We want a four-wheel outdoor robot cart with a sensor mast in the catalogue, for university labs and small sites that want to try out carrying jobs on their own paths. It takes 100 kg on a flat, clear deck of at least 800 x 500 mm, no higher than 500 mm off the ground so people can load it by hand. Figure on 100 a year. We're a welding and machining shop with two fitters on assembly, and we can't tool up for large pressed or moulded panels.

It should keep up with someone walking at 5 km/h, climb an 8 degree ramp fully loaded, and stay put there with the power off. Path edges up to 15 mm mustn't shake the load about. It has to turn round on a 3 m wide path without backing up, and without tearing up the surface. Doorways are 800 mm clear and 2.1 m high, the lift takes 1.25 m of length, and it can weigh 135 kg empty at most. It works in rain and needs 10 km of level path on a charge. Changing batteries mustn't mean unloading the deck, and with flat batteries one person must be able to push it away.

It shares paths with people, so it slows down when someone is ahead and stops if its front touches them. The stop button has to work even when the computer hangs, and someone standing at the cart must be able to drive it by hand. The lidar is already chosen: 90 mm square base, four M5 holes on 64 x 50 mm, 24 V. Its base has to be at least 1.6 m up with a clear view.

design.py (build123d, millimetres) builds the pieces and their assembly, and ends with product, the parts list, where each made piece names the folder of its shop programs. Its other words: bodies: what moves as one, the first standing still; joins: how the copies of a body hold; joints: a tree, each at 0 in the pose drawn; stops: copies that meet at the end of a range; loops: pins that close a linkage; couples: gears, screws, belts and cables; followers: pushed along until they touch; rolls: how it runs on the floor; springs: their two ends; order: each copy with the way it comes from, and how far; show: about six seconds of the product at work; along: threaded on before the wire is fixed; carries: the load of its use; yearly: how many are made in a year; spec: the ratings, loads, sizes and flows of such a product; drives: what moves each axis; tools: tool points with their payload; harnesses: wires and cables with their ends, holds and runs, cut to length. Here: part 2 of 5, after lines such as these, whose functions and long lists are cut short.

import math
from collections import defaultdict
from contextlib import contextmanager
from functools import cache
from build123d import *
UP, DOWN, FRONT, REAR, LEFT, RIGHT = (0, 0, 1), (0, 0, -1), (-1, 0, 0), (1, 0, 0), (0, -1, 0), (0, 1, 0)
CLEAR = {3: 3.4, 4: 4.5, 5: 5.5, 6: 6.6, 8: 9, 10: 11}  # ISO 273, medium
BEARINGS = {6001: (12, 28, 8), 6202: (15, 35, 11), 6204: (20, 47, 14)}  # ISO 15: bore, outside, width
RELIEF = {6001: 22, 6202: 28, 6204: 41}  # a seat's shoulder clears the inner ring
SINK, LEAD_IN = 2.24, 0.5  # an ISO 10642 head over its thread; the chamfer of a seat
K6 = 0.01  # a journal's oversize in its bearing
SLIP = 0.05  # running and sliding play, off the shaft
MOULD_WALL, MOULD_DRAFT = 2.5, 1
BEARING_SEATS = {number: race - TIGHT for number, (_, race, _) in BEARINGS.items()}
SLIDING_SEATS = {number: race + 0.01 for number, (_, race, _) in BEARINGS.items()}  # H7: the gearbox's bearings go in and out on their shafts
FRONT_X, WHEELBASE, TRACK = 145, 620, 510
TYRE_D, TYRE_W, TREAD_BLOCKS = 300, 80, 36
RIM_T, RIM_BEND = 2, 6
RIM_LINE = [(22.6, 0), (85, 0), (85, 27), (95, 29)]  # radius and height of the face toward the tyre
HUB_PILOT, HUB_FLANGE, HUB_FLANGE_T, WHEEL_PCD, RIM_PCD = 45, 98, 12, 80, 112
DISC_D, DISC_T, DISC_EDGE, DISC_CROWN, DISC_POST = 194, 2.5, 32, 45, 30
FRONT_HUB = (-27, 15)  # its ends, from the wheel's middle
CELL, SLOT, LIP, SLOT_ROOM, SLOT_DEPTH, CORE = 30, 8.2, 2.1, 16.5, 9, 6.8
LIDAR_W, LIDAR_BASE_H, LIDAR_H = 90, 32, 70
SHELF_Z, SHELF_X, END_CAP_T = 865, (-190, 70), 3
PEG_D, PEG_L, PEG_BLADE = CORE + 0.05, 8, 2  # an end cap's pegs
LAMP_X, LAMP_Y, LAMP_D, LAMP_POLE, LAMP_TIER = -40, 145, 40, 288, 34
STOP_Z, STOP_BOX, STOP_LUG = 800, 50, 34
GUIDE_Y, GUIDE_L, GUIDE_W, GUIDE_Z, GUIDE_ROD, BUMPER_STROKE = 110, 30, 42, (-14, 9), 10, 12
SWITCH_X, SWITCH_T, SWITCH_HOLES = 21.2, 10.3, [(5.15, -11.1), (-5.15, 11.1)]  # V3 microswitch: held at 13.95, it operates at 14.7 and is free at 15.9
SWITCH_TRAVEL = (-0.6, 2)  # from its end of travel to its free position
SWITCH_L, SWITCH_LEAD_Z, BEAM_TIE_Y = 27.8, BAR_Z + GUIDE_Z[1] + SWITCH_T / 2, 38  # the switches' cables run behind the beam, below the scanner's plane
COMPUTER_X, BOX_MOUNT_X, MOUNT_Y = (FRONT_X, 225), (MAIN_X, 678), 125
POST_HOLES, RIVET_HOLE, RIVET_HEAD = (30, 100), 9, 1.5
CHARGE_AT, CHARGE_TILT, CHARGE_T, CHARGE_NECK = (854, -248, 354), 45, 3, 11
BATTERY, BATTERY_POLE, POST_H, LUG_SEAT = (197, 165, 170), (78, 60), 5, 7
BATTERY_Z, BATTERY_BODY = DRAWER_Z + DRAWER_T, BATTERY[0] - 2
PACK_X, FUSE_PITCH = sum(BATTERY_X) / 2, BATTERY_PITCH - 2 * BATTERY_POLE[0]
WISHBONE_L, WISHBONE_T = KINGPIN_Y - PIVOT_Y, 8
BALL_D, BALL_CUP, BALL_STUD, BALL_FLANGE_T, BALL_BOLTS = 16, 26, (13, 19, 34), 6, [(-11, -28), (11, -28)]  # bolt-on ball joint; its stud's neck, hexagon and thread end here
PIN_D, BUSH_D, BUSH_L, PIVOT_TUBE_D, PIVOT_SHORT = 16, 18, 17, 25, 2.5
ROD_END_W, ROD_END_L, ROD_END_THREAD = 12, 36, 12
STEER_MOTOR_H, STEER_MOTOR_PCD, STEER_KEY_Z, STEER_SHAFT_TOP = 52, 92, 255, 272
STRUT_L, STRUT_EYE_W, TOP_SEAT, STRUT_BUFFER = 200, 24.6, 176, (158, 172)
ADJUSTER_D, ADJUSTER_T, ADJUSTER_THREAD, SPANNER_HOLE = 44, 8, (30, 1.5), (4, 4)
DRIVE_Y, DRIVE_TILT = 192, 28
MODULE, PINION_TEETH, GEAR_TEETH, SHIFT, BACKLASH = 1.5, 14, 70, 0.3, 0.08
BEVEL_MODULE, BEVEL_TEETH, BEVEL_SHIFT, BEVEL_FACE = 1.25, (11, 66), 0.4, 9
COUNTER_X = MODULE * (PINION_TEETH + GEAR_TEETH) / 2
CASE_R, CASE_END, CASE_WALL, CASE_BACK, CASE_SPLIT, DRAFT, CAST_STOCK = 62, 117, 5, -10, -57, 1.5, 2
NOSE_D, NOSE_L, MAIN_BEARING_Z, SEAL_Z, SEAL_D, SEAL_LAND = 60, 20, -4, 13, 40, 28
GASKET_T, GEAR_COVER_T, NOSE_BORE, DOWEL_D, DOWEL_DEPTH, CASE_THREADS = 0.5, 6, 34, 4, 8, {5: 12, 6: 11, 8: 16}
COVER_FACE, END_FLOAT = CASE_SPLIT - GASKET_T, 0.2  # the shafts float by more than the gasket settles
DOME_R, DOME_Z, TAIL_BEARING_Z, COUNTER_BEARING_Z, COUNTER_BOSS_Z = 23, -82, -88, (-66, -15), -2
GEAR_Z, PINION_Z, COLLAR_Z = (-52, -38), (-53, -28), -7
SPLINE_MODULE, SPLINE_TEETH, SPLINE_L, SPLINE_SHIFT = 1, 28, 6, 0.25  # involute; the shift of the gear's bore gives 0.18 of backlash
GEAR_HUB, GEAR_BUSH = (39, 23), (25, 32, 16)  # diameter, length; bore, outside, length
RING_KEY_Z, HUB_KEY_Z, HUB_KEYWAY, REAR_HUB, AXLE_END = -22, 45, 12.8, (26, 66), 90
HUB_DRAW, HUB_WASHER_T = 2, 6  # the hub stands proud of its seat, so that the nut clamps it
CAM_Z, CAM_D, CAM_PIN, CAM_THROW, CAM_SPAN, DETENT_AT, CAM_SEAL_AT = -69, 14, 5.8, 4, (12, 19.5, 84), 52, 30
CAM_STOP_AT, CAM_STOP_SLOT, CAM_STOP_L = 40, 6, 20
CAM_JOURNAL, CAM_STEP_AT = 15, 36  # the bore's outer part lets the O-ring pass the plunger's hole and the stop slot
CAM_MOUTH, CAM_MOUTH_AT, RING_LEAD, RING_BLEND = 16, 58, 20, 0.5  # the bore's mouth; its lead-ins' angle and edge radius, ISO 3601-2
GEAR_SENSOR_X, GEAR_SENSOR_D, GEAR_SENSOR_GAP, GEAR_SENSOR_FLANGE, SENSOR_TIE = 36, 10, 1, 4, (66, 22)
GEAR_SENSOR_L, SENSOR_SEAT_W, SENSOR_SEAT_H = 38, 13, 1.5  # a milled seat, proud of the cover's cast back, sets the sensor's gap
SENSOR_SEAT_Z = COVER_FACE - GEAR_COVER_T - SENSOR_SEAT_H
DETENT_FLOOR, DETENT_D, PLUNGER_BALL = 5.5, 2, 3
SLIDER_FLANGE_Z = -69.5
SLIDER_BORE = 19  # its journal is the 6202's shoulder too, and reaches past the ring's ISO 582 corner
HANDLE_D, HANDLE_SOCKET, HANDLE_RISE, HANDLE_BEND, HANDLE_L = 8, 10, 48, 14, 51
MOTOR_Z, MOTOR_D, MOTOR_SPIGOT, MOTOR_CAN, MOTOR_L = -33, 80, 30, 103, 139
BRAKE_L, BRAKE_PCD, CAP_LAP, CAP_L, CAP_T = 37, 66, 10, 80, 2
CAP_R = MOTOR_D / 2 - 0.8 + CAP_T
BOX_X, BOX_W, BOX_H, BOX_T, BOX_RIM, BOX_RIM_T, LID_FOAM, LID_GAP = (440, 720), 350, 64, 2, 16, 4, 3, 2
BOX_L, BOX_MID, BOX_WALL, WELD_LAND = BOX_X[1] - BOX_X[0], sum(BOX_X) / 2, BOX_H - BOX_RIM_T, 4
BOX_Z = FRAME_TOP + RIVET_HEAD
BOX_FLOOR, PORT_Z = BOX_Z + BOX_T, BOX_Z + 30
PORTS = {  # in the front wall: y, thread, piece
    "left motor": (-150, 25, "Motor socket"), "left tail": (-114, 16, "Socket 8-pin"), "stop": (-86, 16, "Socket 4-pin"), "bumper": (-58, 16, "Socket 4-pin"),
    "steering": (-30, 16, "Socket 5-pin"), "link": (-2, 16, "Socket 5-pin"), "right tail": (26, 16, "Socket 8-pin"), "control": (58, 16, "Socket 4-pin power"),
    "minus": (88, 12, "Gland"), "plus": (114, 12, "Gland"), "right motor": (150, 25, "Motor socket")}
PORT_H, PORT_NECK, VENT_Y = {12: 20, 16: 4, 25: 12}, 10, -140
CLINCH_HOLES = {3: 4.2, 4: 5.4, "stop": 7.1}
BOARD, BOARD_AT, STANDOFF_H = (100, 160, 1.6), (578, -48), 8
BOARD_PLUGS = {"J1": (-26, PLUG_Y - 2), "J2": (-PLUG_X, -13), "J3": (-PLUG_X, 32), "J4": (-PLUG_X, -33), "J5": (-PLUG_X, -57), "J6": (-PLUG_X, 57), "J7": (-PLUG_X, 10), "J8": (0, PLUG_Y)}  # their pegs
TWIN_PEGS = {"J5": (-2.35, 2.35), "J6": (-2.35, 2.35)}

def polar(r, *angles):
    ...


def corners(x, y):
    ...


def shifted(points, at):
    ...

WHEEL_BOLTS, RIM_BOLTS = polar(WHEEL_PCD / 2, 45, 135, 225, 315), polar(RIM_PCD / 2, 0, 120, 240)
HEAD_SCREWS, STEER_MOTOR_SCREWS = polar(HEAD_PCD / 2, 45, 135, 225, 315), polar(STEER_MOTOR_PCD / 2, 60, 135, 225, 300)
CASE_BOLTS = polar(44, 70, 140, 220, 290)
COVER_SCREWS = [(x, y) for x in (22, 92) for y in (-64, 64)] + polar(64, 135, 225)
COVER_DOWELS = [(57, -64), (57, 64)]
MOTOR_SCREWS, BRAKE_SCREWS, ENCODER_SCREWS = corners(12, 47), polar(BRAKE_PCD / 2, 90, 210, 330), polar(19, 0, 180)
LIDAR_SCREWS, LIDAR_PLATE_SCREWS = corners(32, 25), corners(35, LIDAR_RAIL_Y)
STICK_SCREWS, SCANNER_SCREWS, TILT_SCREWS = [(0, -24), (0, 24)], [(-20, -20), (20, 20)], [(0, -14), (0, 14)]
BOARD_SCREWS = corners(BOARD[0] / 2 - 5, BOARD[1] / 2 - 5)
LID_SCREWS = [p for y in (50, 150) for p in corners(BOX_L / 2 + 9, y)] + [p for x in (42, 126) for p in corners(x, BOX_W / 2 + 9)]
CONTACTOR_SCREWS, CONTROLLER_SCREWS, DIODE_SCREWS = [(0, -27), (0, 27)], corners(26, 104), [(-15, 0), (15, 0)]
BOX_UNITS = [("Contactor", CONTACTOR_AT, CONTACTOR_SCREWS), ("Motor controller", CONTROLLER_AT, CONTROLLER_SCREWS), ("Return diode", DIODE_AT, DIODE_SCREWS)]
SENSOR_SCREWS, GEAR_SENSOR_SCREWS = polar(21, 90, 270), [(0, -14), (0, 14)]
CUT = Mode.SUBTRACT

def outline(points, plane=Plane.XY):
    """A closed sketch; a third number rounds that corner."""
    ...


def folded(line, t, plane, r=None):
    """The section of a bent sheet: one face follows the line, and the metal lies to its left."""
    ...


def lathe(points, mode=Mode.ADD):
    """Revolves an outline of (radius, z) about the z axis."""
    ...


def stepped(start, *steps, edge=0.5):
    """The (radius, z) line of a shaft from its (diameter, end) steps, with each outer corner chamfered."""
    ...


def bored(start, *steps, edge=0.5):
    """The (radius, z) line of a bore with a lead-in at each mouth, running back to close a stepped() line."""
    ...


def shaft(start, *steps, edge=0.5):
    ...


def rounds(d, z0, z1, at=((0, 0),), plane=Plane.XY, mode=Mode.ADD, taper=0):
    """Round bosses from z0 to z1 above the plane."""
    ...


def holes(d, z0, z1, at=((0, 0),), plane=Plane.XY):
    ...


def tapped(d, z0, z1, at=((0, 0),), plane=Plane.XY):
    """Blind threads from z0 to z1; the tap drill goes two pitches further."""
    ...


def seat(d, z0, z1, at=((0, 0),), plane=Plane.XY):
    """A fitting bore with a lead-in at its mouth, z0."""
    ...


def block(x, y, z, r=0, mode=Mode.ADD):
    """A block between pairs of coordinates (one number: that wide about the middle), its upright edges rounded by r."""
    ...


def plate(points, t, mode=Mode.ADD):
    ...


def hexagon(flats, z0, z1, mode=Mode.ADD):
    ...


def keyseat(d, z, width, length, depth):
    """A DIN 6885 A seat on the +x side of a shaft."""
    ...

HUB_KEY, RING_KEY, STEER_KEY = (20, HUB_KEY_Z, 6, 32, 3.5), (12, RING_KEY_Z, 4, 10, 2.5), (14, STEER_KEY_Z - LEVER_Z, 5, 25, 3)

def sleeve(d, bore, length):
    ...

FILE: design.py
# ---------------------------------------------------------------- gearbox


def case_plan(r, end, z, corner):
    with BuildSketch(Plane.XY.offset(z)) as sketch:
        with BuildLine():
            FilletPolyline((0, -r), (end, -r), (end, r), (0, r), radius=corner)
            ThreePointArc((0, r), (-r, 0), (0, -r))
        make_face()
    return sketch.sketch


def gear_case_outside(stock):
    """A ribbed tub, symmetric about the motor's axis so that it serves both sides; stock lies on the faces to be machined."""
    rim = CASE_SPLIT - CAST_STOCK
    with BuildPart() as part:
        extrude(case_plan(CASE_R, CASE_END + 3, rim, 8), amount=CASE_BACK - rim, dir=UP, taper=DRAFT)
        fillet(part.edges().group_by(Axis.Z)[-1], 4)
        rounds(14, rim, rim + 24, COVER_SCREWS + COVER_DOWELS, taper=DRAFT)
        rounds(NOSE_D + 5, CASE_BACK, NOSE_L + stock, taper=DRAFT)
        for x, y in CASE_BOLTS:
            with BuildSketch(Plane.XY.offset(CASE_BACK)):
                SlotCenterPoint((0.75 * x, 0.75 * y), (x, y), 19)
            extrude(amount=stock - CASE_BACK, taper=DRAFT)
        rounds(40, CASE_BACK, COUNTER_BOSS_Z, [(COUNTER_X, 0)], taper=DRAFT)
        for y in (-43, -29, -10, 10, 29, 43):
            rib = [(12, y - 3), (CASE_END - 6, y - 3), (CASE_END - 6, y + 3), (12, y + 3)]
            extrude(outline(rib, Plane.XY.offset(CASE_BACK)), amount=6, dir=UP, taper=10)
    return part.part


def gear_case_hollow():
    rim, floor = CASE_SPLIT - CAST_STOCK, CASE_BACK - CASE_WALL
    with BuildPart() as part:
        extrude(case_plan(CASE_R - CASE_WALL, CASE_END - 9, rim, 8), amount=floor - rim, dir=UP, taper=DRAFT)
        fillet(part.edges().group_by(Axis.Z)[-1], 2)
        rounds(17, floor, floor - 10, CASE_BOLTS, taper=DRAFT, mode=CUT)
        rounds(42, floor, SEAL_Z - 5, taper=3)
        for y in {y for _, y in MOTOR_SCREWS}:  # keep the motor's screw holes blind
            rounds(25, floor, rim, [(CASE_END - 8.5, 1.06 * y)], taper=DRAFT, mode=CUT)
    return part.part


def make_gear_case():
    floor, shoulder, counter = CASE_BACK - CASE_WALL, MAIN_BEARING_Z + BEARINGS[6204][2], COUNTER_BEARING_Z[1] + BEARINGS[6001][2]
    with BuildPart() as part:
        add(gear_case_outside(0))
        add(gear_case_hollow(), mode=CUT)
        block(300, 200, (CASE_SPLIT - 5, CASE_SPLIT), mode=CUT)
        block((CASE_END, CASE_END + 10), 200, 200, mode=CUT)
        lathe([(NOSE_D / 2, 0), (CASE_R, 0), (CASE_R, NOSE_L), (NOSE_D / 2, NOSE_L)], CUT)
        seat(SLIDING_SEATS[6204], floor, shoulder)
        holes(RELIEF[6204], floor, shoulder + 1)
        holes(NOSE_BORE, floor, NOSE_L)
        seat(SEAL_D, NOSE_L, SEAL_Z)
        seat(SLIDING_SEATS[6001], floor, counter, [(COUNTER_X, 0)])
        holes(RELIEF[6001], floor, counter + 1, [(COUNTER_X, 0)])
        seat(MOTOR_SPIGOT, CASE_END, CASE_END - 12, [(0, MOTOR_Z)], Plane.YZ)
        tapped(6, CASE_END, CASE_END - CASE_THREADS[6], [(y, MOTOR_Z + z) for z, y in MOTOR_SCREWS], Plane.YZ)
        tapped(8, 0, -CASE_THREADS[8], CASE_BOLTS)
        tapped(5, CASE_SPLIT, CASE_SPLIT + CASE_THREADS[5], COVER_SCREWS)
        holes(DOWEL_D, CASE_SPLIT, CASE_SPLIT + DOWEL_DEPTH, COVER_DOWELS)
        holes(DOWEL_D - 0.2, CASE_SPLIT, CASE_SPLIT + DOWEL_DEPTH + 1, COVER_DOWELS)
    return part.part


def gear_cover_outside():
    """A plate with a dome over the freewheel slider and a rib for the cam shaft, which enters from whichever side is up."""
    rim, back = COVER_FACE + CAST_STOCK, COVER_FACE - GEAR_COVER_T
    with BuildPart() as part:
        extrude(case_plan(CASE_R, CASE_END - 1, rim, 8), amount=back - rim, dir=UP, taper=DRAFT)
        rounds(14, rim, back, COVER_SCREWS + COVER_DOWELS, taper=DRAFT)
        rounds(2 * DOME_R + 11, back, DOME_Z, taper=DRAFT)
        extrude(outline([(*p, 4) for p in corners(12, CASE_R - 3)], Plane.XY.offset(back)), amount=DOME_Z - back, dir=UP, taper=DRAFT)
        rounds(46, DOME_Z, TAIL_BEARING_Z - 5, taper=DRAFT)
        rounds(40, back, COUNTER_BEARING_Z[0] - 5, [(COUNTER_X, 0)], taper=DRAFT)
        pad = shifted(corners(COUNTER_X / 2, GEAR_SENSOR_L / 2), (COUNTER_X / 2, 0))  # from dome to boss, for the gear sensor's seat
        extrude(outline(pad, Plane.XY.offset(back)), amount=SENSOR_SEAT_Z - CAST_STOCK - back, dir=UP, taper=DRAFT)
    return part.part


def gear_cover_hollow():
    with BuildPart() as part:
        rounds(2 * DOME_R + 1, COVER_FACE + CAST_STOCK, DOME_Z + 4, taper=DRAFT)
        rounds(30, DOME_Z + 4, TAIL_BEARING_Z + 2, taper=3)
    return part.part


def make_gear_cover():
    cam_bore = [(0, 0), (CAM_D / 2, 0)]
    for d, wide, y in ((CAM_D, CAM_JOURNAL, CAM_STEP_AT), (CAM_JOURNAL, CAM_MOUTH, CAM_MOUTH_AT)):  # each step leads the O-ring in
        cam_bore += [(d / 2, y - (wide - d) / 2 / math.tan(math.radians(RING_LEAD)), RING_BLEND), (wide / 2, y)]
    cam_bore += [(CAM_MOUTH / 2, CASE_R), (0, CASE_R)]
    with BuildPart() as part:
        add(gear_cover_outside())
        add(gear_cover_hollow(), mode=CUT)
        block(300, 200, (COVER_FACE, 0), mode=CUT)
        for number, x, mouth, floor in ((6202, 0, DOME_Z + 4, TAIL_BEARING_Z), (6001, COUNTER_X, COVER_FACE, COUNTER_BEARING_Z[0])):
            seat(SLIDING_SEATS[number], mouth, floor, [(x, 0)])
            holes(RELIEF[number], floor - 1, floor, [(x, 0)])
        holes(CLEAR[5], COVER_FACE - GEAR_COVER_T, COVER_FACE, COVER_SCREWS)
        holes(DOWEL_D + 0.02, COVER_FACE - GEAR_COVER_T, COVER_FACE, COVER_DOWELS)
        for s in (-1, 1):
            revolve(outline(cam_bore, Plane((0, 0, CAM_Z), REAR, (0, 0, s))), Axis((0, 0, CAM_Z), RIGHT), mode=CUT)
        holes(5, DOME_Z, CAM_Z, [(0, -DETENT_AT), (0, DETENT_AT)])
        for y in (-CAM_STOP_AT, CAM_STOP_AT):  # the cam's cross pin lands on this slot's floor at drive and at freewheel
            block(CAM_STOP_L + 8, (y - CAM_STOP_SLOT / 2, y + CAM_STOP_SLOT / 2), (DOME_Z, CAM_Z + DOWEL_D / 2), mode=CUT)
        block((GEAR_SENSOR_X - SENSOR_SEAT_W / 2, GEAR_SENSOR_X + SENSOR_SEAT_W / 2), GEAR_SENSOR_L, (SENSOR_SEAT_Z - CAST_STOCK, SENSOR_SEAT_Z), mode=CUT)
        holes(GEAR_SENSOR_D, SENSOR_SEAT_Z, COVER_FACE, [(GEAR_SENSOR_X, 0)])
        holes(4, SENSOR_SEAT_Z, COVER_FACE, shifted(GEAR_SENSOR_SCREWS, (GEAR_SENSOR_X, 0)))
    return part.part


def make_case_gasket():
    with BuildPart() as part:
        extrude(case_plan(CASE_R, CASE_END - 1, 0, 8), amount=GASKET_T, dir=UP)
        rounds(14, 0, GASKET_T, COVER_SCREWS + COVER_DOWELS)
        extrude(case_plan(CASE_R - CASE_WALL, CASE_END - 9, 0, 8), amount=GASKET_T, dir=UP, mode=CUT)
        holes(CLEAR[5], 0, GASKET_T, COVER_SCREWS)
        holes(4.3, 0, GASKET_T, COVER_DOWELS)
    return part.part


def tooth_flank(module, teeth, shift, backlash):
    """(radius, half angle in degrees) up one flank of a 20 degree involute tooth, from root to tip."""
    pitch, pressure = module * teeth / 2, math.radians(20)
    base, root, tip = pitch * math.cos(pressure), pitch + module * (shift - 1.25), pitch + module * (shift + 1)
    involute = lambda a: math.tan(a) - a
    at_base = (module * (math.pi / 2 + 2 * shift * math.tan(pressure)) - backlash) / (2 * pitch) + involute(pressure)
    low = max(base, root)
    radii = [root] * (root < base) + [low + (tip - low) * k / 4 for k in range(5)]
    return [(r, math.degrees(at_base - involute(math.acos(min(base / r, 1))))) for r in radii]


def toothed(module, teeth, shift, z=0):
    """The outline of a spur gear or a spline."""
    flank = tooth_flank(module, teeth, shift, BACKLASH)
    with BuildSketch(Plane.XY.offset(z)) as sketch:
        with BuildLine():
            for k in range(teeth):
                rising, falling, following = [[polar(r, n * 360 / teeth + s * a)[0] for r, a in flank] for n, s in ((k, -1), (k, 1), (k + 1, -1))]
                Spline(*rising[-5:])
                Line(rising[-1], falling[-1])
                Spline(*falling[-5:])
                Polyline(*falling[-5::-1], *following[:-4])
        make_face()
    return sketch.sketch


def spur_teeth(teeth, shift, z0, z1):
    extrude(toothed(MODULE, teeth, shift, z0), amount=z1 - z0, dir=UP)


def bevel_teeth(teeth, mate, shift, phase):
    """A bevel gear's toothed rim about the z axis, with the cones' apex at the origin. The pair's teeth are straight"""
    cone, far = math.atan2(teeth, mate), BEVEL_MODULE * math.hypot(teeth, mate) / 2
    virtual = teeth / math.cos(cone)
    flank = tooth_flank(BEVEL_MODULE, virtual, shift, 1.5 * BACKLASH)
    ridge, out = Vector(math.sin(cone), 0, math.cos(cone)), Vector(math.cos(cone), 0, -math.sin(cone))
    spot = lambda u, v: ridge * far + out * (u - BEVEL_MODULE * virtual / 2) + Vector(0, v, 0)
    side = [polar(r, a)[0] for r, a in [(flank[0][0] - 0.3, flank[0][1]), *flank[-5::2]]]
    heel, toe = [spot(u, -v) for u, v in side] + [spot(u, v) for u, v in side[::-1]], 1 - BEVEL_FACE / far
    root, back = spot(flank[0][0], 0), spot(flank[0][0] - 4, 0)
    lathe([(0, root.Z * (toe - 0.01)), (root.X * (toe - 0.01), root.Z * (toe - 0.01)), (root.X * 1.01, root.Z * 1.01), (back.X * 1.01, back.Z * 1.01), (0, back.Z * 1.01)])
    tooth = Solid.make_loft([Wire.make_polygon([p * size for p in heel]) for size in (toe, 1)], ruled=True)
    with PolarLocations(0, teeth, start_angle=phase * 360 / teeth):
        add(tooth)


def make_output_gear():
    """Runs on the bush in its hub; its splined bore leaves the axle's spline when the slider lifts it."""
    width, (hub, length) = GEAR_Z[1] - GEAR_Z[0], GEAR_HUB
    with BuildPart() as part:
        spur_teeth(GEAR_TEETH, -SHIFT, 0, width)
        rounds(hub, width, length)
        seat(GEAR_BUSH[1], length, length - GEAR_BUSH[2])
        extrude(toothed(SPLINE_MODULE, SPLINE_TEETH, SPLINE_SHIFT), amount=length, dir=UP, mode=CUT)
    return part.part


COUNTER_STEPS = [(12 + K6, COUNTER_BEARING_Z[0] + 8 + END_FLOAT), (16, PINION_Z[0]), (MODULE * (PINION_TEETH + 2 + 2 * SHIFT), PINION_Z[1]), (12 + K6, COUNTER_BEARING_Z[1] + 8)]


def countershaft_blank(pinion_d):
    with BuildPart() as part:
        shaft(COUNTER_BEARING_Z[0], COUNTER_STEPS[0], (COUNTER_STEPS[1][0], PINION_Z[1]), COUNTER_STEPS[3])
        rounds(pinion_d, *PINION_Z)
    return part.part


def make_countershaft():
    with BuildPart() as part:
        add(countershaft_blank(COUNTER_STEPS[1][0]))
        spur_teeth(PINION_TEETH, SHIFT, *PINION_Z)
        keyseat(*RING_KEY)
    return part.part


AXLE_STEPS = [(15 + K6, TAIL_BEARING_Z + 11 + END_FLOAT), (SLIDER_BORE - SLIP, GEAR_Z[0]), (SPLINE_MODULE * (SPLINE_TEETH + 2), GEAR_Z[0] + SPLINE_L), (GEAR_BUSH[0] - 0.03, COLLAR_Z),
              (20 + K6, MAIN_BEARING_Z + BEARINGS[6204][2]), (19.99, REAR_HUB[1] - HUB_DRAW), (12, AXLE_END)]


def rear_axle_blank():
    with BuildPart() as part:
        shaft(TAIL_BEARING_Z, *AXLE_STEPS)
    return part.part


def make_rear_axle():
    spline = toothed(SPLINE_MODULE, SPLINE_TEETH, 0)
    with BuildPart() as part:
        add(rear_axle_blank())
        with BuildSketch(Plane.XY.offset(GEAR_Z[0])):
            Circle(SPLINE_MODULE * SPLINE_TEETH)
            add(spline, mode=CUT)
        extrude(amount=SPLINE_L, dir=UP, mode=CUT)
        keyseat(*HUB_KEY)
    return part.part


def make_axle_collar():
    """Seats the freewheel spring, and is the main bearing's shoulder."""
    return sleeve(32, 20.1, MAIN_BEARING_Z - COLLAR_Z)


SLEEVE_Z = MAIN_BEARING_Z + BEARINGS[6204][2]


def make_seal_sleeve():
    """The seal runs on it, and the nut clamps the hub through it against the main bearing."""
    length = REAR_HUB[0] - SLEEVE_Z
    with BuildPart() as part:
        lathe(stepped(0, (SEAL_LAND, length), edge=0.8) + [(10.05, length), (10.05, 0)])
    return part.part


def make_freewheel_slider():
    """A cup that passes over the spline; the cam lifts it close to its bore."""
    low, flange = TAIL_BEARING_Z + 11 + END_FLOAT - GEAR_Z[0], SLIDER_FLANGE_Z - GEAR_Z[0]
    with BuildPart() as part:
        lathe(stepped(low, (21, flange), (37, 0), edge=0.3) + bored(low, (SLIDER_BORE, -8), (31, 0), edge=0.3))
    return part.part


def freewheel_cam_blank():
    tip, _, end = CAM_SPAN
    with BuildPart() as part:
        rounds(CAM_D - SLIP, tip, CAM_STEP_AT + LEAD_IN)
        shaft(CAM_STEP_AT + LEAD_IN, (CAM_JOURNAL - SLIP, end))
        for middle, width, floor in ((DETENT_AT, 5.2, DETENT_FLOOR), (CAM_SEAL_AT, 2, 5.8)):  # for the ball plunger and the O-ring
            lathe([(floor, middle - width / 2), (CAM_D, middle - width / 2), (CAM_D, middle + width / 2), (floor, middle + width / 2)], CUT)
        holes(HANDLE_D + 0.1, end - HANDLE_SOCKET, end)
    return part.part


def make_freewheel_cam():
    """Along z from the axle outward; the eccentric pin lies toward +x."""
    with BuildPart() as part:
        add(freewheel_cam_blank())
        holes(CAM_D, *CAM_SPAN[:2])
        rounds(CAM_PIN, *CAM_SPAN[:2], [(CAM_THROW, 0)])
        holes(DETENT_D, -CAM_D, CAM_D, [(0, DETENT_AT)], Plane.YZ)  # the ball drops in at drive and at freewheel
        holes(DOWEL_D, -CAM_D, CAM_D, [(0, CAM_STOP_AT)], Plane.XZ)
    return part.part


def make_freewheel_handle():
    top = HANDLE_RISE + HANDLE_BEND
    with BuildPart() as part:
        with BuildLine(Plane.XZ) as path:
            FilletPolyline((0, 0), (0, top), (HANDLE_BEND + HANDLE_L, top), radius=HANDLE_BEND)
        with BuildSketch():
            Circle(HANDLE_D / 2)
        sweep(path=path.line)
    return part.part


def make_cover_plug():
    """Bonded into the cam bore that faces down."""
    with BuildPart() as part:
        shaft(0, (CAM_D - SLIP, 16))
    return part.part


def tail_cap_body(wall):
    """The tail cap as a solid, less this wall."""
    r, top = lambda z: CAP_R - wall - (z - CAP_LAP / 2) * math.tan(math.radians(MOULD_DRAFT)), CAP_L - wall
    with BuildPart() as part:
        lathe([(0, 0), (r(0), 0), (r(top), top, 7 - wall), (0, top)])
    return part.part


def make_tail_cap():
    """Covers the brake and the encoder; its lap on the motor opens downhill, and drains."""
    with BuildPart() as part:
        add(tail_cap_body(0))
        add(tail_cap_body(CAP_T), mode=CUT)
        holes(12, CAP_L - CAP_T, CAP_L)
        holes(CLEAR[4], -MOTOR_D, MOTOR_D, [(0, CAP_LAP / 2)], Plane.YZ)
    return part.part


# ---------------------------------------------------------------- wheels


def make_front_hub():
    race, width, (inner, outer) = BEARING_SEATS[6202], BEARINGS[6202][2], FRONT_HUB
    with BuildPart() as part:
        lathe(stepped(inner, (48, -RIM_T - HUB_FLANGE_T), (HUB_FLANGE, -RIM_T), (HUB_PILOT, outer)) + bored(inner, (race, inner + width), (31, outer - width), (race, outer)))
        holes(8, inner, outer, WHEEL_BOLTS)
    return part.part


def make_rear_hub():
    inner, outer = [z + DRIVE_Y - TRACK / 2 for z in REAR_HUB]
    with BuildPart() as part:
        lathe(stepped(inner, (38, -RIM_T - HUB_FLANGE_T), (HUB_FLANGE, -RIM_T), (HUB_PILOT, outer)) + bored(inner, (HUB_KEY[0], outer)))
        block((0, HUB_KEYWAY), HUB_KEY[2], (inner, outer), mode=CUT)  # DIN 6885
        holes(8, inner, outer, WHEEL_BOLTS)
    return part.part


def make_rim_half():
    with BuildPart() as part:
        revolve(folded(RIM_LINE, RIM_T, Plane.XZ, RIM_BEND), Axis.Z)
        holes(CLEAR[8], 0, RIM_T, WHEEL_BOLTS)
        holes(CLEAR[6], 0, RIM_T, RIM_BOLTS)
    return part.part


def disc_body(wall):
    """The wheel disc as a solid, less this wall: a low dome with three oval hollows and three screw wells."""
    r, crown, seat = DISC_D / 2 - wall, DISC_CROWN - wall, RIM_T + DISC_POST
    with BuildPart() as part:
        with BuildSketch(Plane.XZ):
            with BuildLine():
                ThreePointArc((0, crown), (44, crown - 1), (r - 9, crown - 4))
                ThreePointArc((r - 9, crown - 4), (r - 3.5, crown - 6), (r, DISC_EDGE))
                Polyline((r, DISC_EDGE), (0, DISC_EDGE), (0, crown))
            make_face()
        revolve(axis=Axis.Z)
        for a in (60, 180, 300):
            for z, grow in ((crown - 6.5, 0), (crown + 0.5, 7)):
                with BuildSketch(Plane.XY.offset(z)):
                    with Locations(Location(polar(64, a)[0], a)):
                        Ellipse(10 + grow + wall / 2, 29 + grow + wall / 2)
            loft(mode=CUT)
        rounds(12.5 + 2 * wall, seat + DISC_T - wall, DISC_CROWN, RIM_BOLTS, taper=-2, mode=CUT)
    return part.part


def make_wheel_disc():
    with BuildPart() as part:
        add(disc_body(0))
        add(disc_body(DISC_T), mode=CUT)
        holes(CLEAR[6], 0, DISC_CROWN, RIM_BOLTS)
    return part.part


# ---------------------------------------------------------------- control box


def make_control_box():
    """Floor, front and rear wall in one channel; the sides and the rim are welded to it all round."""
    long = BOX_L / 2
    inside = lambda points, at: shifted(points, (at[0] - BOX_MID, at[1]))
    with BuildPart() as part:
        extrude(folded([(-long, BOX_WALL), (-long, 0), (long, 0), (long, BOX_WALL)], BOX_T, Plane.XZ), amount=BOX_W / 2 + WELD_LAND, both=True)
        holes(CLEAR[6], 0, BOX_T, [(x - BOX_MID, s * MOUNT_Y) for x in BOX_MOUNT_X for s in (-1, 1)])
        holes(CLINCH_HOLES[3], 0, BOX_T, inside(BOARD_SCREWS, BOARD_AT))
        holes(CLINCH_HOLES[4], 0, BOX_T, [p for _, spot, pattern in BOX_UNITS for p in inside(pattern, spot)])
        for y, thread, _ in PORTS.values():
            holes(thread + 0.2, -long, BOX_T - long, [(y, PORT_Z - BOX_Z)], Plane.YZ)
        holes(12.2, long - BOX_T, long, [(VENT_Y, PORT_Z - BOX_Z)], Plane.YZ)
    return part.part


def make_box_side():
    long = BOX_L / 2 - BOX_T
    with BuildPart() as part:
        plate([(-long, BOX_T, BOX_T), (long, BOX_T, BOX_T), (long, BOX_WALL), (-long, BOX_WALL)], BOX_T)
    return part.part


def make_box_rim():
    """One unbroken land for the gasket; the lid's screws lie outside the walls."""
    with BuildPart() as part:
        block(BOX_L + 2 * BOX_RIM, BOX_W + 2 * BOX_RIM, (0, BOX_RIM_T), BOX_RIM)
        block(BOX_L - 2 * BOX_T, BOX_W - 2 * BOX_T, (0, BOX_RIM_T), 4, CUT)
        holes(CLINCH_HOLES["stop"], 0, BOX_RIM_T, LID_SCREWS)
    return part.part


def make_box_lid():
    with BuildPart() as part:
        block(BOX_L + 2 * BOX_RIM, BOX_W + 2 * BOX_RIM, (0, BOX_T), BOX_RIM)
        holes(CLEAR[4], 0, BOX_T, LID_SCREWS)
    return part.part


def make_lid_gasket():
    """The lid squeezes it by a third, and then stands on the stops that pass through it."""
    with BuildPart() as part:
        block(BOX_L + 2 * BOX_RIM, BOX_W + 2 * BOX_RIM, (0, LID_FOAM), BOX_RIM)
        block(BOX_L - 2 * BOX_T, BOX_W - 2 * BOX_T, (0, LID_FOAM), 4, CUT)
        holes(7.5, 0, LID_FOAM, LID_SCREWS)
    return part.part

def make_base_board():
    with BuildPart() as part:
        block(BOARD[0], BOARD[1], (0, BOARD[2]))
        holes(3.2, 0, BOARD[2], BOARD_SCREWS)
        holes(3, 0, BOARD[2], [(x, y + v) for ref, (x, y) in BOARD_PLUGS.items() for v in TWIN_PEGS.get(ref, [0])])
    return part.part


# ---------------------------------------------------------------- bought units


def make_tyre():
    """Foam-filled, with a block tread; the rim stretches its bead."""
    r, w, bead = TYRE_D / 2, TYRE_W / 2, RIM_LINE[1][0] - 1.8
    side = [(bead, RIM_LINE[2][1], RIM_BEND), RIM_LINE[3], (112, w, 25), (r - 5, w, 24), (r, 9)]
    with BuildPart() as part:
        lathe([(p[0], -p[1], *p[2:]) for p in side] + side[::-1])
        for z in (-13, 10):
            lathe([(r - 4.5, z), (r + 1, z), (r + 1, z + 3), (r - 4.5, z + 3)], CUT)
        sipe = [(r - 4, -1), (r + 2, -1), (r + 2, w + 1), (r - 22, w + 1), (r - 9, w - 13)]
        cutter = extrude(outline(sipe, Plane.XZ), amount=2, both=True, mode=Mode.PRIVATE)
        with Locations(*[Rot(0, 0, k * 180 / TREAD_BLOCKS) * Rot(180 * (k % 2), 0, 0) for k in range(2 * TREAD_BLOCKS)]):
            add(cutter, mode=CUT)
    return part.part


def damper_eye(z):
    rounds(20, -8, 8, [(0, z)], Plane.YZ)
    rounds(13, -STRUT_EYE_W / 2, STRUT_EYE_W / 2, [(0, z)], Plane.YZ)
    holes(8.1, -STRUT_EYE_W, STRUT_EYE_W, [(0, z)], Plane.YZ)


def make_damper_body(stroke, seat):
    """The lower eye is the origin, its bore along x."""
    top = STRUT_BUFFER[0] - stroke[1]
    with BuildPart() as part:
        shaft(6, (14, 32), (22, seat - 16), (ADJUSTER_THREAD[0], seat + 14), (22, top))
        damper_eye(0)
        holes(16, 36, top - 6)
        holes(8.1, top - 6, top)
    return part.part


def make_damper_rod(stroke):
    """Its piston tops out at full droop."""
    piston = STRUT_BUFFER[0] - stroke[1] - 6 - stroke[0]
    with BuildPart() as part:
        shaft(piston - 8, (15.9, piston), (8, STRUT_BUFFER[1]), (31, TOP_SEAT), (ADJUSTER_D, TOP_SEAT + 4), (14, STRUT_L - 6))
        damper_eye(STRUT_L)
    return part.part


def make_bump_stop():
    with BuildPart() as part:
        lathe([(4, STRUT_BUFFER[0]), (8, STRUT_BUFFER[0]), (11, STRUT_BUFFER[1]), (4, STRUT_BUFFER[1])])
    return part.part


def make_ball_joint_cup():
    """The ball's centre is the origin, and lies in the wishbone's middle plane."""
    r, face = BALL_CUP / 2, -WISHBONE_T / 2
    with BuildPart() as part:
        Sphere(r, arc_size1=0, align=(Align.CENTER, Align.CENTER, Align.MIN))
        shaft(face - BALL_FLANGE_T - 2, (BALL_CUP - 4, face - BALL_FLANGE_T), edge=1)
        rounds(BALL_CUP, face - BALL_FLANGE_T, 0)
        extrude(outline([(-12, 0), (-20, -22, 6), (-20, -37, 6), (20, -37, 6), (20, -22, 6), (12, 0)], Plane.XY.offset(face)), amount=BALL_FLANGE_T, dir=DOWN)
        Sphere(BALL_D / 2 + 0.03, mode=CUT)
        lathe([(0, 0), (4.8, 0), (9.6, r), (0, r)], CUT)
        holes(CLEAR[6], face - BALL_FLANGE_T, face, BALL_BOLTS)
    return part.part


def make_ball_joint_stud():
    neck, shoulder, tip = BALL_STUD
    with BuildPart() as part:
        Sphere(BALL_D / 2)
        shaft(0, (9, neck + 2), (10, tip))
        hexagon(14, neck + 2, shoulder)
    return part.part


def make_ball_joint_boot():
    r = BALL_CUP / 2 + SLIP
    with BuildPart() as part:
        Sphere(r + 1.5)
        rounds(13, 0, BALL_STUD[0] + 2)
        Sphere(r, mode=CUT)
        block(2 * BALL_CUP, 2 * BALL_CUP, (-BALL_CUP, 4.5), mode=CUT)
        holes(9, 0, BALL_CUP)
    return part.part


def make_ball(d, width, bore):
    with BuildPart() as part:
        Sphere(d / 2)
        Box(d, d, width, mode=Mode.INTERSECT)
        holes(bore, -d, d)
    return part.part


def make_rod_end():
    """ISO 12240-4, female M8: the eye's axis is z, and the shank points along +x."""
    with BuildPart() as part:
        shaft(-4.5, (22, 4.5), edge=1)
        rounds(12.5, 9.5, ROD_END_L, plane=Plane.YZ)
        with BuildSketch(Plane.YZ.offset(ROD_END_L)):
            RegularPolygon(7, 6, major_radius=False)
        extrude(amount=-5)
        holes(8, ROD_END_L - 16, ROD_END_L, plane=Plane.YZ)
        for z in (-4.5, 3.6):
            holes(17.7, z, z + 0.9)
        Sphere(7.97, mode=CUT)
    return part.part


def make_steering_gearmotor():
    """A worm gearbox round the output, on four feet, with the motor to the rear."""
    with BuildPart() as part:
        rounds(70, 0, STEER_MOTOR_H)
        fillet(part.edges().group_by(Axis.Z)[-1], 5)
        with BuildSketch():
            for x, y in STEER_MOTOR_SCREWS:
                SlotCenterPoint((0.8 * x, 0.8 * y), (x, y), 16)
        extrude(amount=6)
        rounds(48, 20, 122, [(-8, 27)], Plane.YZ)
        chamfer(part.faces().sort_by(Axis.X)[-1].edges(), 4)
        block((84, 104), (-18, 2), (45, 57), 2)  # lead outlet
        holes(22, 0, STEER_MOTOR_H)
        holes(28.2, 2.9, STEER_MOTOR_H - 3.9)
        holes(CLEAR[6], 0, 6, STEER_MOTOR_SCREWS)
        holes(4, STEER_MOTOR_H - 10, STEER_MOTOR_H, SENSOR_SCREWS)
    return part.part


def make_steering_output():
    with BuildPart() as part:
        rounds(28, 3, STEER_MOTOR_H - 4)
        holes(STEER_KEY[0], 0, STEER_MOTOR_H)
        block((0, 9.3), STEER_KEY[2], (0, STEER_MOTOR_H), mode=CUT)
    return part.part


def make_angle_sensor():
    with BuildPart() as part:
        shaft(0, (32, 14), edge=1)
        block(12, 54, (0, 3), 5)
        holes(CLEAR[4], 0, 3, SENSOR_SCREWS)
    return part.part


def make_motor_can():
    """The flange's face is z = 0, and the tail lies toward +z."""
    with BuildPart() as part:
        shaft(-5, (MOTOR_SPIGOT - SLIP, 0), (MOTOR_D, MOTOR_CAN))
        block(40, 110, (0, 8), 7)
        holes(CLEAR[6], 0, 8, MOTOR_SCREWS)
        holes(17.1, -5, 12)
        holes(52, 12, MOTOR_CAN)
    return part.part


MOTOR_LEAD = (0, -50, MOTOR_CAN + 22)


def make_motor_end_bell():
    with BuildPart() as part:
        shaft(MOTOR_CAN, (MOTOR_D + 3, MOTOR_L - CAP_LAP), (MOTOR_D - 2, MOTOR_L))
        block(20, (MOTOR_LEAD[1] - 7, -36), (MOTOR_CAN + 2, MOTOR_LEAD[2]), 3)  # lead outlet
        holes(10.1, MOTOR_CAN, MOTOR_L)
        holes(4, MOTOR_L - 11, MOTOR_L, BRAKE_SCREWS)
        for s in (-1, 1):
            holes(4, s * 30, s * MOTOR_D / 2, [(0, MOTOR_L - CAP_LAP / 2)], Plane.YZ)
    return part.part


def make_motor_armature():
    """The pinion is cut on its shaft; the origin is the apex of the gear cones."""
    face = CASE_END - COUNTER_X
    with BuildPart() as part:
        bevel_teeth(*BEVEL_TEETH, BEVEL_SHIFT, 0)
        shaft(41, (11, face - 9), (17, face + 12.1), (50, face + MOTOR_CAN - 0.1), (10, face + MOTOR_L + 22), (6, face + MOTOR_L + BRAKE_L + 12))
        block((0, 6.2), 3, (face + MOTOR_L + 7, face + MOTOR_L + 17))  # the brake's key
    return part.part


def make_ring_gear():
    """The origin is the apex of the gear cones."""
    low, high = PINION_Z[1] - MOTOR_Z, COUNTER_BEARING_Z[1] - MOTOR_Z
    with BuildPart() as part:
        bevel_teeth(*BEVEL_TEETH[::-1], -BEVEL_SHIFT, 0.5)
        shaft(low, (28, high - 1), (17, high), edge=0.3)
        holes(RING_KEY[0], 0, high)
        block((0, 7.8), RING_KEY[2], (0, high), mode=CUT)
    return part.part


def make_brake_body():
    with BuildPart() as part:
        shaft(0, (76, BRAKE_L))
        holes(78, 5, 10.5)
        rounds(7, 5, 10.5, BRAKE_SCREWS)
        holes(19, 0, BRAKE_L)
        holes(4.3, 0, BRAKE_L, BRAKE_SCREWS)
        holes(3, BRAKE_L - 7, BRAKE_L, ENCODER_SCREWS)
    return part.part


def make_brake_rotor():
    with BuildPart() as part:
        shaft(5, (57, 10.5), (18, 19))
        holes(10, 0, BRAKE_L)
        block((0, 6.4), 3, (0, BRAKE_L), mode=CUT)
    return part.part


def make_encoder_body():
    with BuildPart() as part:
        shaft(0, (30, 15))
        block(45, 8, (0, 3), 3)
        holes(24.2, 0, 13)
        holes(CLEAR[3], 0, 3, ENCODER_SCREWS)
    return part.part


def make_encoder_wheel():
    with BuildPart() as part:
        shaft(1, (12, 9), (24, 11), edge=0.2)
        holes(5.97, 0, 12)
    return part.part


POLES = [(k * BATTERY_POLE[0], BATTERY_POLE[1]) for k in (-1, 1)]
FUSE_POLES = [(k * FUSE_PITCH / 2, 0) for k in (-1, 1)]


def make_battery():
    length, width, height = BATTERY
    with BuildPart() as part:
        block(BATTERY_BODY, width - 2, (0, height - 20), 5)
        block(length, width, (height - 20, height), 6)
        for y in ((-width / 2, 12 - width / 2), (width / 2 - 12, width / 2)):  # finger grips
            block(90, y, (height - 45, height - 20), mode=CUT)
        rounds(16, height, height + POST_H, POLES)
        rounds(6, height + POST_H, height + 17, POLES)
    return part.part


def make_link_fuse():
    """Joins the two batteries, so that no fault on the pack's leads is unfused."""
    with BuildPart() as part:
        block(68, 16, (POST_H, LUG_SEAT), 3)
        block(29, 19, (1, 11), 2)
        holes(8.7, POST_H, LUG_SEAT, [(-25.5, 0), (25.5, 0)])  # ISO 8820-5, SF 51
    return part.part


def make_return_diode():
    """SOT-227 module."""
    with BuildPart() as part:
        block(38, 25, (0, 3), 4)
        block(20, 25, (3, 12), 2)
        holes(CLEAR[4], 0, 3, DIODE_SCREWS)
    return part.part


def make_gear_sensor():
    """Its flange lies on the gear cover at z = 0, and it sees the output gear only while that is fully on its spline."""
    with BuildPart() as part:
        shaft(SENSOR_SEAT_Z - GEAR_Z[0] + GEAR_SENSOR_GAP, (GEAR_SENSOR_D - SLIP, 0))
        block(12, GEAR_SENSOR_L, (0, GEAR_SENSOR_FLANGE), 5)
        block(12, 16, (GEAR_SENSOR_FLANGE, 17), 2)
        holes(CLEAR[4], 0, GEAR_SENSOR_FLANGE, GEAR_SENSOR_SCREWS)
    return part.part


def make_isolator():
    """Battery switch with the main, control and charging fuses; its flange lies on a post at z = 0, with the holes along y."""
    with BuildPart() as part:
        block((-12, 70), (POST_HOLES[0] - 12, POST_HOLES[1] + 12), (0, 4), 5)
        block((14, 70), (POST_HOLES[0] - 12, POST_HOLES[1] + 12), (4, 36), 5)
        rounds(38, 36, 42, [(42, POST_HOLES[1] - 16)])
        block((38, 46), (POST_HOLES[1] - 34, POST_HOLES[1] + 2), (42, 54), 3)
        holes(CLEAR[6], 0, 4, [(0, z) for z in POST_HOLES])
    return part.part


def make_contactor():
    with BuildPart() as part:
        block(50, 40, (0, 46), 4)
        block(20, 66, (0, 3), 4)
        holes(CLEAR[4], 0, 3, CONTACTOR_SCREWS)
    return part.part


def make_precharge_resistor():
    """Lies across the contactor's terminals."""
    with BuildPart() as part:
        block(44, 10, (46, 55), 1)
    return part.part


def make_motor_controller():
    with BuildPart() as part:
        block(68, 220, (0, 3), 4)
        block(68, 196, (3, 38), 3)
        for x in range(-24, 25, 8):
            block((x - 2, x + 2), 150, (32, 38), mode=CUT)
        holes(CLEAR[4], 0, 3, CONTROLLER_SCREWS)
    return part.part


COMPUTER_L, COMPUTER_W, SOCKET_BOSS = 104, 200, 5
COMPUTER_SOCKETS = {  # M12: place on the case, way out
    **{name: ((-COMPUTER_L / 2, 32 * k - 48, 20), FRONT) for k, name in enumerate(("scanner", "joystick", "receiver", "tilt", "lamp"))},
    "lidar": ((-10, -COMPUTER_W / 2, 20), LEFT), "link": ((-20, COMPUTER_W / 2, 20), RIGHT)}
COMPUTER_SCREWS = corners((COMPUTER_X[1] - COMPUTER_X[0]) / 2, MOUNT_Y)


def make_computer():
    with BuildPart() as part:
        block(COMPUTER_L, 2 * MOUNT_Y + 20, (0, 3), 5)
        block(COMPUTER_L, COMPUTER_W, (3, 62), 3)
        for y in range(-90, 91, 12):
            block(COMPUTER_L, (y - 3, y + 3), (54, 62), mode=CUT)
        holes(CLEAR[6], 0, 3, COMPUTER_SCREWS)
        for where, out in COMPUTER_SOCKETS.values():
            rounds(16, 0, SOCKET_BOSS, plane=Plane(where, z_dir=out))
            holes(12, SOCKET_BOSS - 1, SOCKET_BOSS, plane=Plane(where, z_dir=out))
    return part.part


def make_charging_socket():
    """A capped XLR socket; its M24 neck passes the bracket."""
    with BuildPart() as part:
        shaft(-46, (26, -30), (30, 0), (24, CHARGE_NECK), edge=1)
    return part.part


def make_lidar_base():
    with BuildPart() as part:
        block(LIDAR_W, LIDAR_W, (0, LIDAR_BASE_H), 10)
        for z in (7, 14, 21):  # cooling grooves
            for s in (-1, 1):
                block(60, tuple(sorted((s * 42, s * 46))), (z, z + 3), mode=CUT)
        rounds(18, -LIDAR_W / 2 - 12, -LIDAR_W / 2, [(25, 18)], Plane.YZ)  # cable outlet
        holes(5, 0, 11, LIDAR_SCREWS)
    return part.part


def make_lidar_window():
    with BuildPart() as part:
        rounds(LIDAR_W - 2, LIDAR_BASE_H, LIDAR_H)
        fillet(part.edges().group_by(Axis.Z)[-1], 6)
    return part.part


def make_scanner():
    with BuildPart() as part:
        block(60, 60, (0, 50), 6)
        lathe([(0, 50), (28, 50), (28, 58), (24, 58), (26, 80), (27, 80), (27, 87, 3), (0, 87)])
        holes(4, 0, 10, SCANNER_SCREWS)
    return part.part


def make_tilt_sensor():
    with BuildPart() as part:
        lathe([(0, 0), (22, 0), (22, 48, 10), (0, 48)])
        holes(4, 0, 10, TILT_SCREWS)
    return part.part


STICK_PIVOT = 46
JOYSTICK_ROWS = [(-36, 36, 14, 36), (-28, 62, 6, 46), (-8, 78, 5, 50), (20, 80, 5, 50), (48, 74, 9, 54), (78, 66, 28, 65), (104, 62, 48, 75), (122, 48, 58, 74)]  # x, width, bottom, top


def make_joystick_case():
    """A wheelchair joystick: the stick stands over the origin, and the key panel rises to the rear."""
    with BuildPart() as part:
        for x, width, low, high in JOYSTICK_ROWS:
            with BuildSketch(Plane.YZ.offset(x)):
                with Locations((0, (low + high) / 2)):
                    RectangleRounded(width, high - low, 0.35 * (high - low))
        loft()
        block((-38, 38), 62, (0, 11), 10)
        rounds(14, 58, 80, [(88, 0)])
        rounds(32, 80, 88, [(88, 0)])  # speed dial
        lathe([(0, 45), (19, 45), (19, 56), (15, 59), (17, 65), (13, 68), (14, 74), (11, 78), (0, 78)])  # gaiter
        lathe([(0, STICK_PIVOT), (3.2, STICK_PIVOT), (10.2, 78), (0, 78)], CUT)
        with Locations((0, 0, STICK_PIVOT)):
            Sphere(7.05, mode=CUT)
        holes(5, 0, 10, STICK_SCREWS)
    return part.part


def make_joystick_stick():
    with BuildPart() as part:
        Sphere(7)
        lathe([(0, 0), (3, 0), (3, 38), (8, 42, 2), (8, 67, 6), (0, 67)])
    return part.part


RECEIVER_SCREWS = [(-27, 0), (27, 0)]


def make_radio_receiver():
    with BuildPart() as part:
        block(36, 94, (0, 56), 4)
        chamfer(part.edges().group_by(Axis.Z)[-1], 1.5)
        block(70, 24, (0, 3), 4)
        block((-18, -17), 70, (6, 15), mode=CUT)  # display
        rounds(15, 56, 63, [(0, y) for y in (-28, 0, 28)])  # buttons
        holes(CLEAR[6], 0, 3, RECEIVER_SCREWS)
    return part.part


def make_lamp_pole():
    with BuildPart() as part:
        lathe([(0, -14), (9, -14), (9, 0), (14, 0), (14, 8), (10, 10), (10, LAMP_POLE - 46), (LAMP_D / 2, LAMP_POLE - 18), (LAMP_D / 2, LAMP_POLE), (0, LAMP_POLE)])
    return part.part


def make_lamp_tier():
    with BuildPart() as part:
        shaft(0, (LAMP_D, LAMP_TIER), edge=1)
    return part.part


STOP_SCREWS = [(-STOP_LUG, -CELL / 2), (STOP_LUG, -CELL / 2)]


def make_stop_box():
    """Its back is z = 0, x runs down the mast's leg, and the gland is on the +x side."""
    with BuildPart() as part:
        block(STOP_BOX, STOP_BOX - 4, (0, STOP_BOX + 4), 4)
        block(2 * STOP_LUG + 16, (-23, -7), (0, 3), 4)
        rounds(19, STOP_BOX / 2, STOP_BOX / 2 + 14, [(2, 36)], Plane.YZ)
        holes(CLEAR[6], 0, 3, STOP_SCREWS)
        holes(18.2, STOP_BOX - 4, STOP_BOX + 4)
    return part.part


def make_stop_collar():
    return sleeve(38, 14.2, 9)


def make_stop_button():
    with BuildPart() as part:
        lathe([(0, -3), (9, -3), (9, 0), (7, 0), (7, 14), (20, 14, 1), (20, 28, 8), (0, 28)])
    return part.part


SWITCH_PLUNGER_Y = 6.3


def make_switch_body():
    """Lies flat, with its plunger toward +x."""
    with BuildPart() as part:
        block(15.9, SWITCH_L, (0, SWITCH_T), 2)
        holes(3.1, 0, SWITCH_T, SWITCH_HOLES)
        for d, x0, x1 in ((3.1, 0, 8), (5.1, 2 + SWITCH_TRAVEL[0], 4 + SWITCH_TRAVEL[1])):
            holes(d, x0, x1, [(SWITCH_PLUNGER_Y, SWITCH_T / 2)], Plane.YZ)
    return part.part


def make_switch_plunger():
    """Drawn pressed in."""
    with BuildPart() as part:
        for d, x0, x1 in ((3, 2, GUIDE_L - SWITCH_X), (5, 2, 4)):
            rounds(d, x0, x1, [(SWITCH_PLUNGER_Y, SWITCH_T / 2)], Plane.YZ)
    return part.part


# ---------------------------------------------------------------- standard parts

SOCKET = {3: 2.5, 4: 3, 5: 4, 6: 5, 8: 6, 10: 8}
TIE_MOUNT_H = 5
CAP_HEAD = {3: 5.5, 4: 7, 5: 8.5, 6: 10, 8: 13, 10: 16}
FLANGE_HEAD = {6: (10, 6.6, 14.2), 8: (13, 8.1, 18), 10: (15, 9.2, 22.3)}  # DIN 6921: flats, height, flange


def make_cap_screw(d, length):
    with BuildPart() as part:
        lathe([(0, -length), (0.4 * d, -length), (d / 2, 0.1 * d - length), (d / 2, 0), (CAP_HEAD[d] / 2, 0), (CAP_HEAD[d] / 2, 0.9 * d), (0.45 * CAP_HEAD[d], d), (0, d)])
        hexagon(SOCKET[d], 0.45 * d, d, CUT)
    return part.part


def make_button_screw(d, length):
    head = {4: 7.6, 6: 10.5}[d]
    with BuildPart() as part:
        lathe([(0, -length), (0.4 * d, -length), (d / 2, 0.1 * d - length), (d / 2, 0), (head / 2, 0), (head / 2, 0.1 * d), (0.42 * head, 0.3 * d), (0.22 * head, 0.55 * d), (0, 0.55 * d)])
        hexagon(SOCKET[d - 1], 0.2 * d, d, CUT)
    return part.part


def make_countersunk_screw(d, length):
    with BuildPart() as part:
        lathe([(0, -length), (0.4 * d, -length), (d / 2, 0.1 * d - length), (d / 2, -0.62 * d), (1.12 * d, 0), (0, 0)])
        hexagon(SOCKET[d - 1], -0.4 * d, 0, CUT)
    return part.part


def make_flange_bolt(d, length):
    flats, height, flange = FLANGE_HEAD[d]
    with BuildPart() as part:
        lathe([(0, -length), (0.4 * d, -length), (d / 2, 0.1 * d - length), (d / 2, 0), (flange / 2, 0), (flange / 2, 1.2), (flats / 2 - 0.5, 2.4), (0, 2.4)])
        hexagon(flats, 1, height)
    return part.part


def make_flange_nut(d):
    flats, _, flange = FLANGE_HEAD[d]
    with BuildPart() as part:
        lathe([(0, 0), (flange / 2, 0), (flange / 2, 1.1), (flats / 2 - 0.5, 2.2), (0, 2.2)])
        hexagon(flats, 1, d)
        holes(d, 0, d)
    return part.part


def make_nut(d, flats, height, collar=0):
    with BuildPart() as part:
        hexagon(flats, 0, height)
        if collar:
            rounds(0.9 * flats, height, height + collar)
        holes(d, 0, height + collar)
    return part.part


def slot_block(length):
    """What lies under a slot's lips, which bear on z = 0; the slot runs along x."""
    extrude(outline([(-8, 0), (-8, -2.4), (-5.8, -4.2), (5.8, -4.2), (8, -2.4), (8, 0)], Plane.YZ), amount=length / 2, both=True)


def make_hammer_nut(d):
    """Two round corners let it turn a quarter in the slot."""
    turning = lambda y: [(-3.9, -y, 3.8), (3.9, -y), (3.9, y, 3.8), (-3.9, y)]
    with BuildPart() as part:
        slot_block(7.8)
        extrude(outline(turning(8)), amount=5, both=True, mode=Mode.INTERSECT)
        plate(turning(3.9), 1.6)
        holes(d, -5, 2)
    return part.part


def make_slot_nut():
    with BuildPart() as part:
        slot_block(22)
        block(22, 7.8, (0, 1.6))
        holes(8, -5, 2)
    return part.part


def make_rivet_nut():
    with BuildPart() as part:
        lathe([(3, -14), (4.05, -14), (4.45, -13.6), (4.45, 0), (6.5, 0), (6.5, RIVET_HEAD), (3.6, RIVET_HEAD), (3.6, -7.5), (3, -7.5)])
    return part.part


def make_clinch_nut(d, shank, body, height):
    with BuildPart() as part:
        lathe([(d / 2, -0.9), (shank / 2, -0.9), (shank / 2, 0), (body / 2, 0), (body / 2, height), (d / 2, height)])
    return part.part


def make_blind_nut():
    with BuildPart() as part:
        lathe([(2, -0.9), (2.7, -0.9), (2.7, 0), (3.95, 0), (3.95, 2), (2.7, 2), (2.7, 11.2, 1), (0, 11.2), (0, 9), (2, 9)])
    return part.part


def make_board_standoff():
    """Closed at the box's floor."""
    with BuildPart() as part:
        rounds(4.2, 0, STANDOFF_H)
        holes(3, 1.5, STANDOFF_H)
    return part.part


def make_pole_boot():
    """Grips the post, and covers it with its nut and lug down to the battery's lid; the cable leaves along +x."""
    with BuildPart() as part:
        shaft(0, (21, 21), edge=1)
        block((0, 24), 18, (0, 16))
        holes(15.7, 0, 19)
        block((0, 24), 14, (POST_H - 4, 14), mode=CUT)
    return part.part


def make_fuse_boot():
    """Grips both nuts, and covers the link fuse and its posts down to the batteries' lids."""
    with BuildPart() as part:
        block(FUSE_PITCH + 23, 24, (0, 20), 5)
        block(FUSE_PITCH + 19, 20, (0, LUG_SEAT + 2.5), 3, CUT)
        block(36, 20, (0, 18), mode=CUT)
        with BuildSketch():
            with Locations(*FUSE_POLES):
                RegularPolygon((FLANGE_HEAD[6][0] - 0.3) / 2, 6, major_radius=False)
        extrude(amount=18, mode=CUT)
    return part.part


def make_end_cap(cells):
    """Its pegs are pressed into a profile's cores. One is round and locates it; the others are blades, which grip only across the row."""
    cores = [((k - (cells - 1) / 2) * CELL, 0) for k in range(cells)]
    middle = cores.pop(cells // 2)
    with BuildPart() as part:
        block(cells * CELL, CELL, (0, END_CAP_T), 2)
        chamfer(part.edges().group_by(Axis.Z)[-1], 0.8)
        rounds(PEG_D, -PEG_L, 0, [middle])
        if cores:
            with BuildSketch():
                with Locations(*cores):
                    SlotOverall(PEG_D, PEG_BLADE, rotation=90)
            extrude(amount=-PEG_L)
        chamfer(part.edges().group_by(Axis.Z)[0], LEAD_IN)
    return part.part


def make_hex_standoff():
    with BuildPart() as part:
        hexagon(10, 0, DISC_POST)
        holes(6, 0, DISC_POST)
    return part.part


def make_dowel(length):
    with BuildPart() as part:
        shaft(0, (DOWEL_D, length), edge=0.4)
    return part.part


def make_inner_ring(number):
    bore, outside, width = BEARINGS[number]
    return sleeve(bore + 0.32 * (outside - bore), bore, width)


def make_outer_ring(number):
    bore, outside, width = BEARINGS[number]
    race, land = (bore + 0.32 * (outside - bore)) / 2 + SLIP, (bore + 0.75 * (outside - bore)) / 2
    with BuildPart() as part:
        lathe(stepped(0, (outside, width), edge=0.3) + [(land, width), (land, width - 0.5), (race, width - 0.5), (race, 0.5), (land, 0.5), (land, 0)])
    return part.part


def make_pivot_bush():
    """Sold oversize, and drawn as it sits once pressed in."""
    with BuildPart() as part:
        lathe([(PIN_D / 2, 1 - BUSH_L), (BUSH_D / 2 - 0.4, 1 - BUSH_L), (BUSH_D / 2, 1.8 - BUSH_L), (BUSH_D / 2, 0), (12, 0), (12, 1), (PIN_D / 2, 1)])
    return part.part


def make_key(key):
    _, _, width, length, _ = key
    with BuildPart() as part:
        with BuildSketch():
            SlotOverall(length, width)
        extrude(amount=width)
    return part.part


def make_circlip(groove, t, width, lug, lug_width, hole, gap):
    """DIN 471: it thins toward its two lugs."""
    r, across = groove / 2, (gap + lug_width) / 2
    with BuildPart() as part:
        with BuildSketch() as flat:
            with Locations((0, 0.2 * width)):
                Circle(r + 0.8 * width)
            with Locations((-across, -0.6 * r), (across, -0.6 * r)):
                Rectangle(lug_width, r + lug, align=(Align.CENTER, Align.MAX))
            Circle(r + lug, mode=Mode.INTERSECT)
            Circle(r, mode=CUT)
            Rectangle(gap, r + 2 * lug, align=(Align.CENTER, Align.MAX), mode=CUT)
            fillet(flat.vertices(), 0.15 * width)
            with Locations(*[(k * across, -math.sqrt((r + lug - hole) ** 2 - across**2)) for k in (-1, 1)]):
                Circle(hole / 2, mode=CUT)
        extrude(amount=t)
    return part.part


def make_shaft_seal():
    r, lip, width = SEAL_D / 2, SEAL_LAND / 2, NOSE_L - SEAL_Z
    with BuildPart() as part:
        lathe([(r - 1.5, 0), (r, 0), (r, width), (lip + 0.6, width), (lip, 2), (lip + 0.6, 1), (lip + 2, 1), (lip + 2, width - 1.5), (r - 1.5, width - 1.5)])
    return part.part


def make_o_ring():
    with BuildPart() as part:
        Torus(6.25, 0.75)
    return part.part


def make_plunger_body():
    """M5 x 12; the ball, at the origin, stands 0.9 out of its end."""
    with BuildPart() as part:
        shaft(-0.6, (5, 11.4), edge=0.4)
        Sphere(PLUNGER_BALL / 2 + 0.01, mode=CUT)
        holes(PLUNGER_BALL + 0.06, 0, PLUNGER_BALL / 2 + 0.9)
        block(6, 0.8, (10.4, 11.4), mode=CUT)
    return part.part


def make_plunger_ball():
    with BuildPart() as part:
        Sphere(PLUNGER_BALL / 2)
    return part.part


def make_handle_grip():
    bore = HANDLE_D - 0.3
    with BuildPart() as part:
        lathe([(bore / 2, -22), (6, -22), (6, 3, 3), (0, 3), (0, 0), (bore / 2, 0)])
    return part.part


def make_magnet():
    """Magnetised across its diameter."""
    with BuildPart() as part:
        rounds(6, 0, 3)
    return part.part


def make_gland():
    """M12, drawn as tightened on one 8 mm2 core."""
    with BuildPart() as part:
        lathe([(0, -PORT_NECK), (6, -PORT_NECK), (6, 0), (6.5, 0), (6.5, PORT_H[12], 3), (0, PORT_H[12])])
        hexagon(15, 0, 5)
        hexagon(15, 7, 16)
        holes(5.5, -PORT_NECK, PORT_H[12])
        holes(8, -PORT_NECK, 3)
    return part.part


def make_panel_socket(thread):
    """Potted, with a sealing ring under its hexagon; the contacts are left out"""
    with BuildPart() as part:
        shaft(-PORT_NECK, (thread, 3), (thread - 2, PORT_H[thread]))
        hexagon(thread + 3, 0, 3)
        holes(thread - 4, PORT_H[thread] - 1, PORT_H[thread])
    return part.part


def make_vent_plug():
    with BuildPart() as part:
        shaft(-PORT_NECK, (12, 0), (16, 7), edge=1)
        hexagon(17, 0, 3)
        holes(6, -PORT_NECK, 4)
    return part.part


def make_grommet():
    with BuildPart() as part:
        lathe([(2.8, -4), (8, -4), (8, -2), (6, -2), (6, 0), (8, 0), (8, 2), (2.8, 2)])
    return part.part


def make_tie_mount():
    """The cable runs along x."""
    with BuildPart() as part:
        block(19, 19, (0, 1.5), 2)
        block(10, 5, (1.5, TIE_MOUNT_H))
        block(6, 5, (1.5, 3.6), mode=CUT)
    return part.part
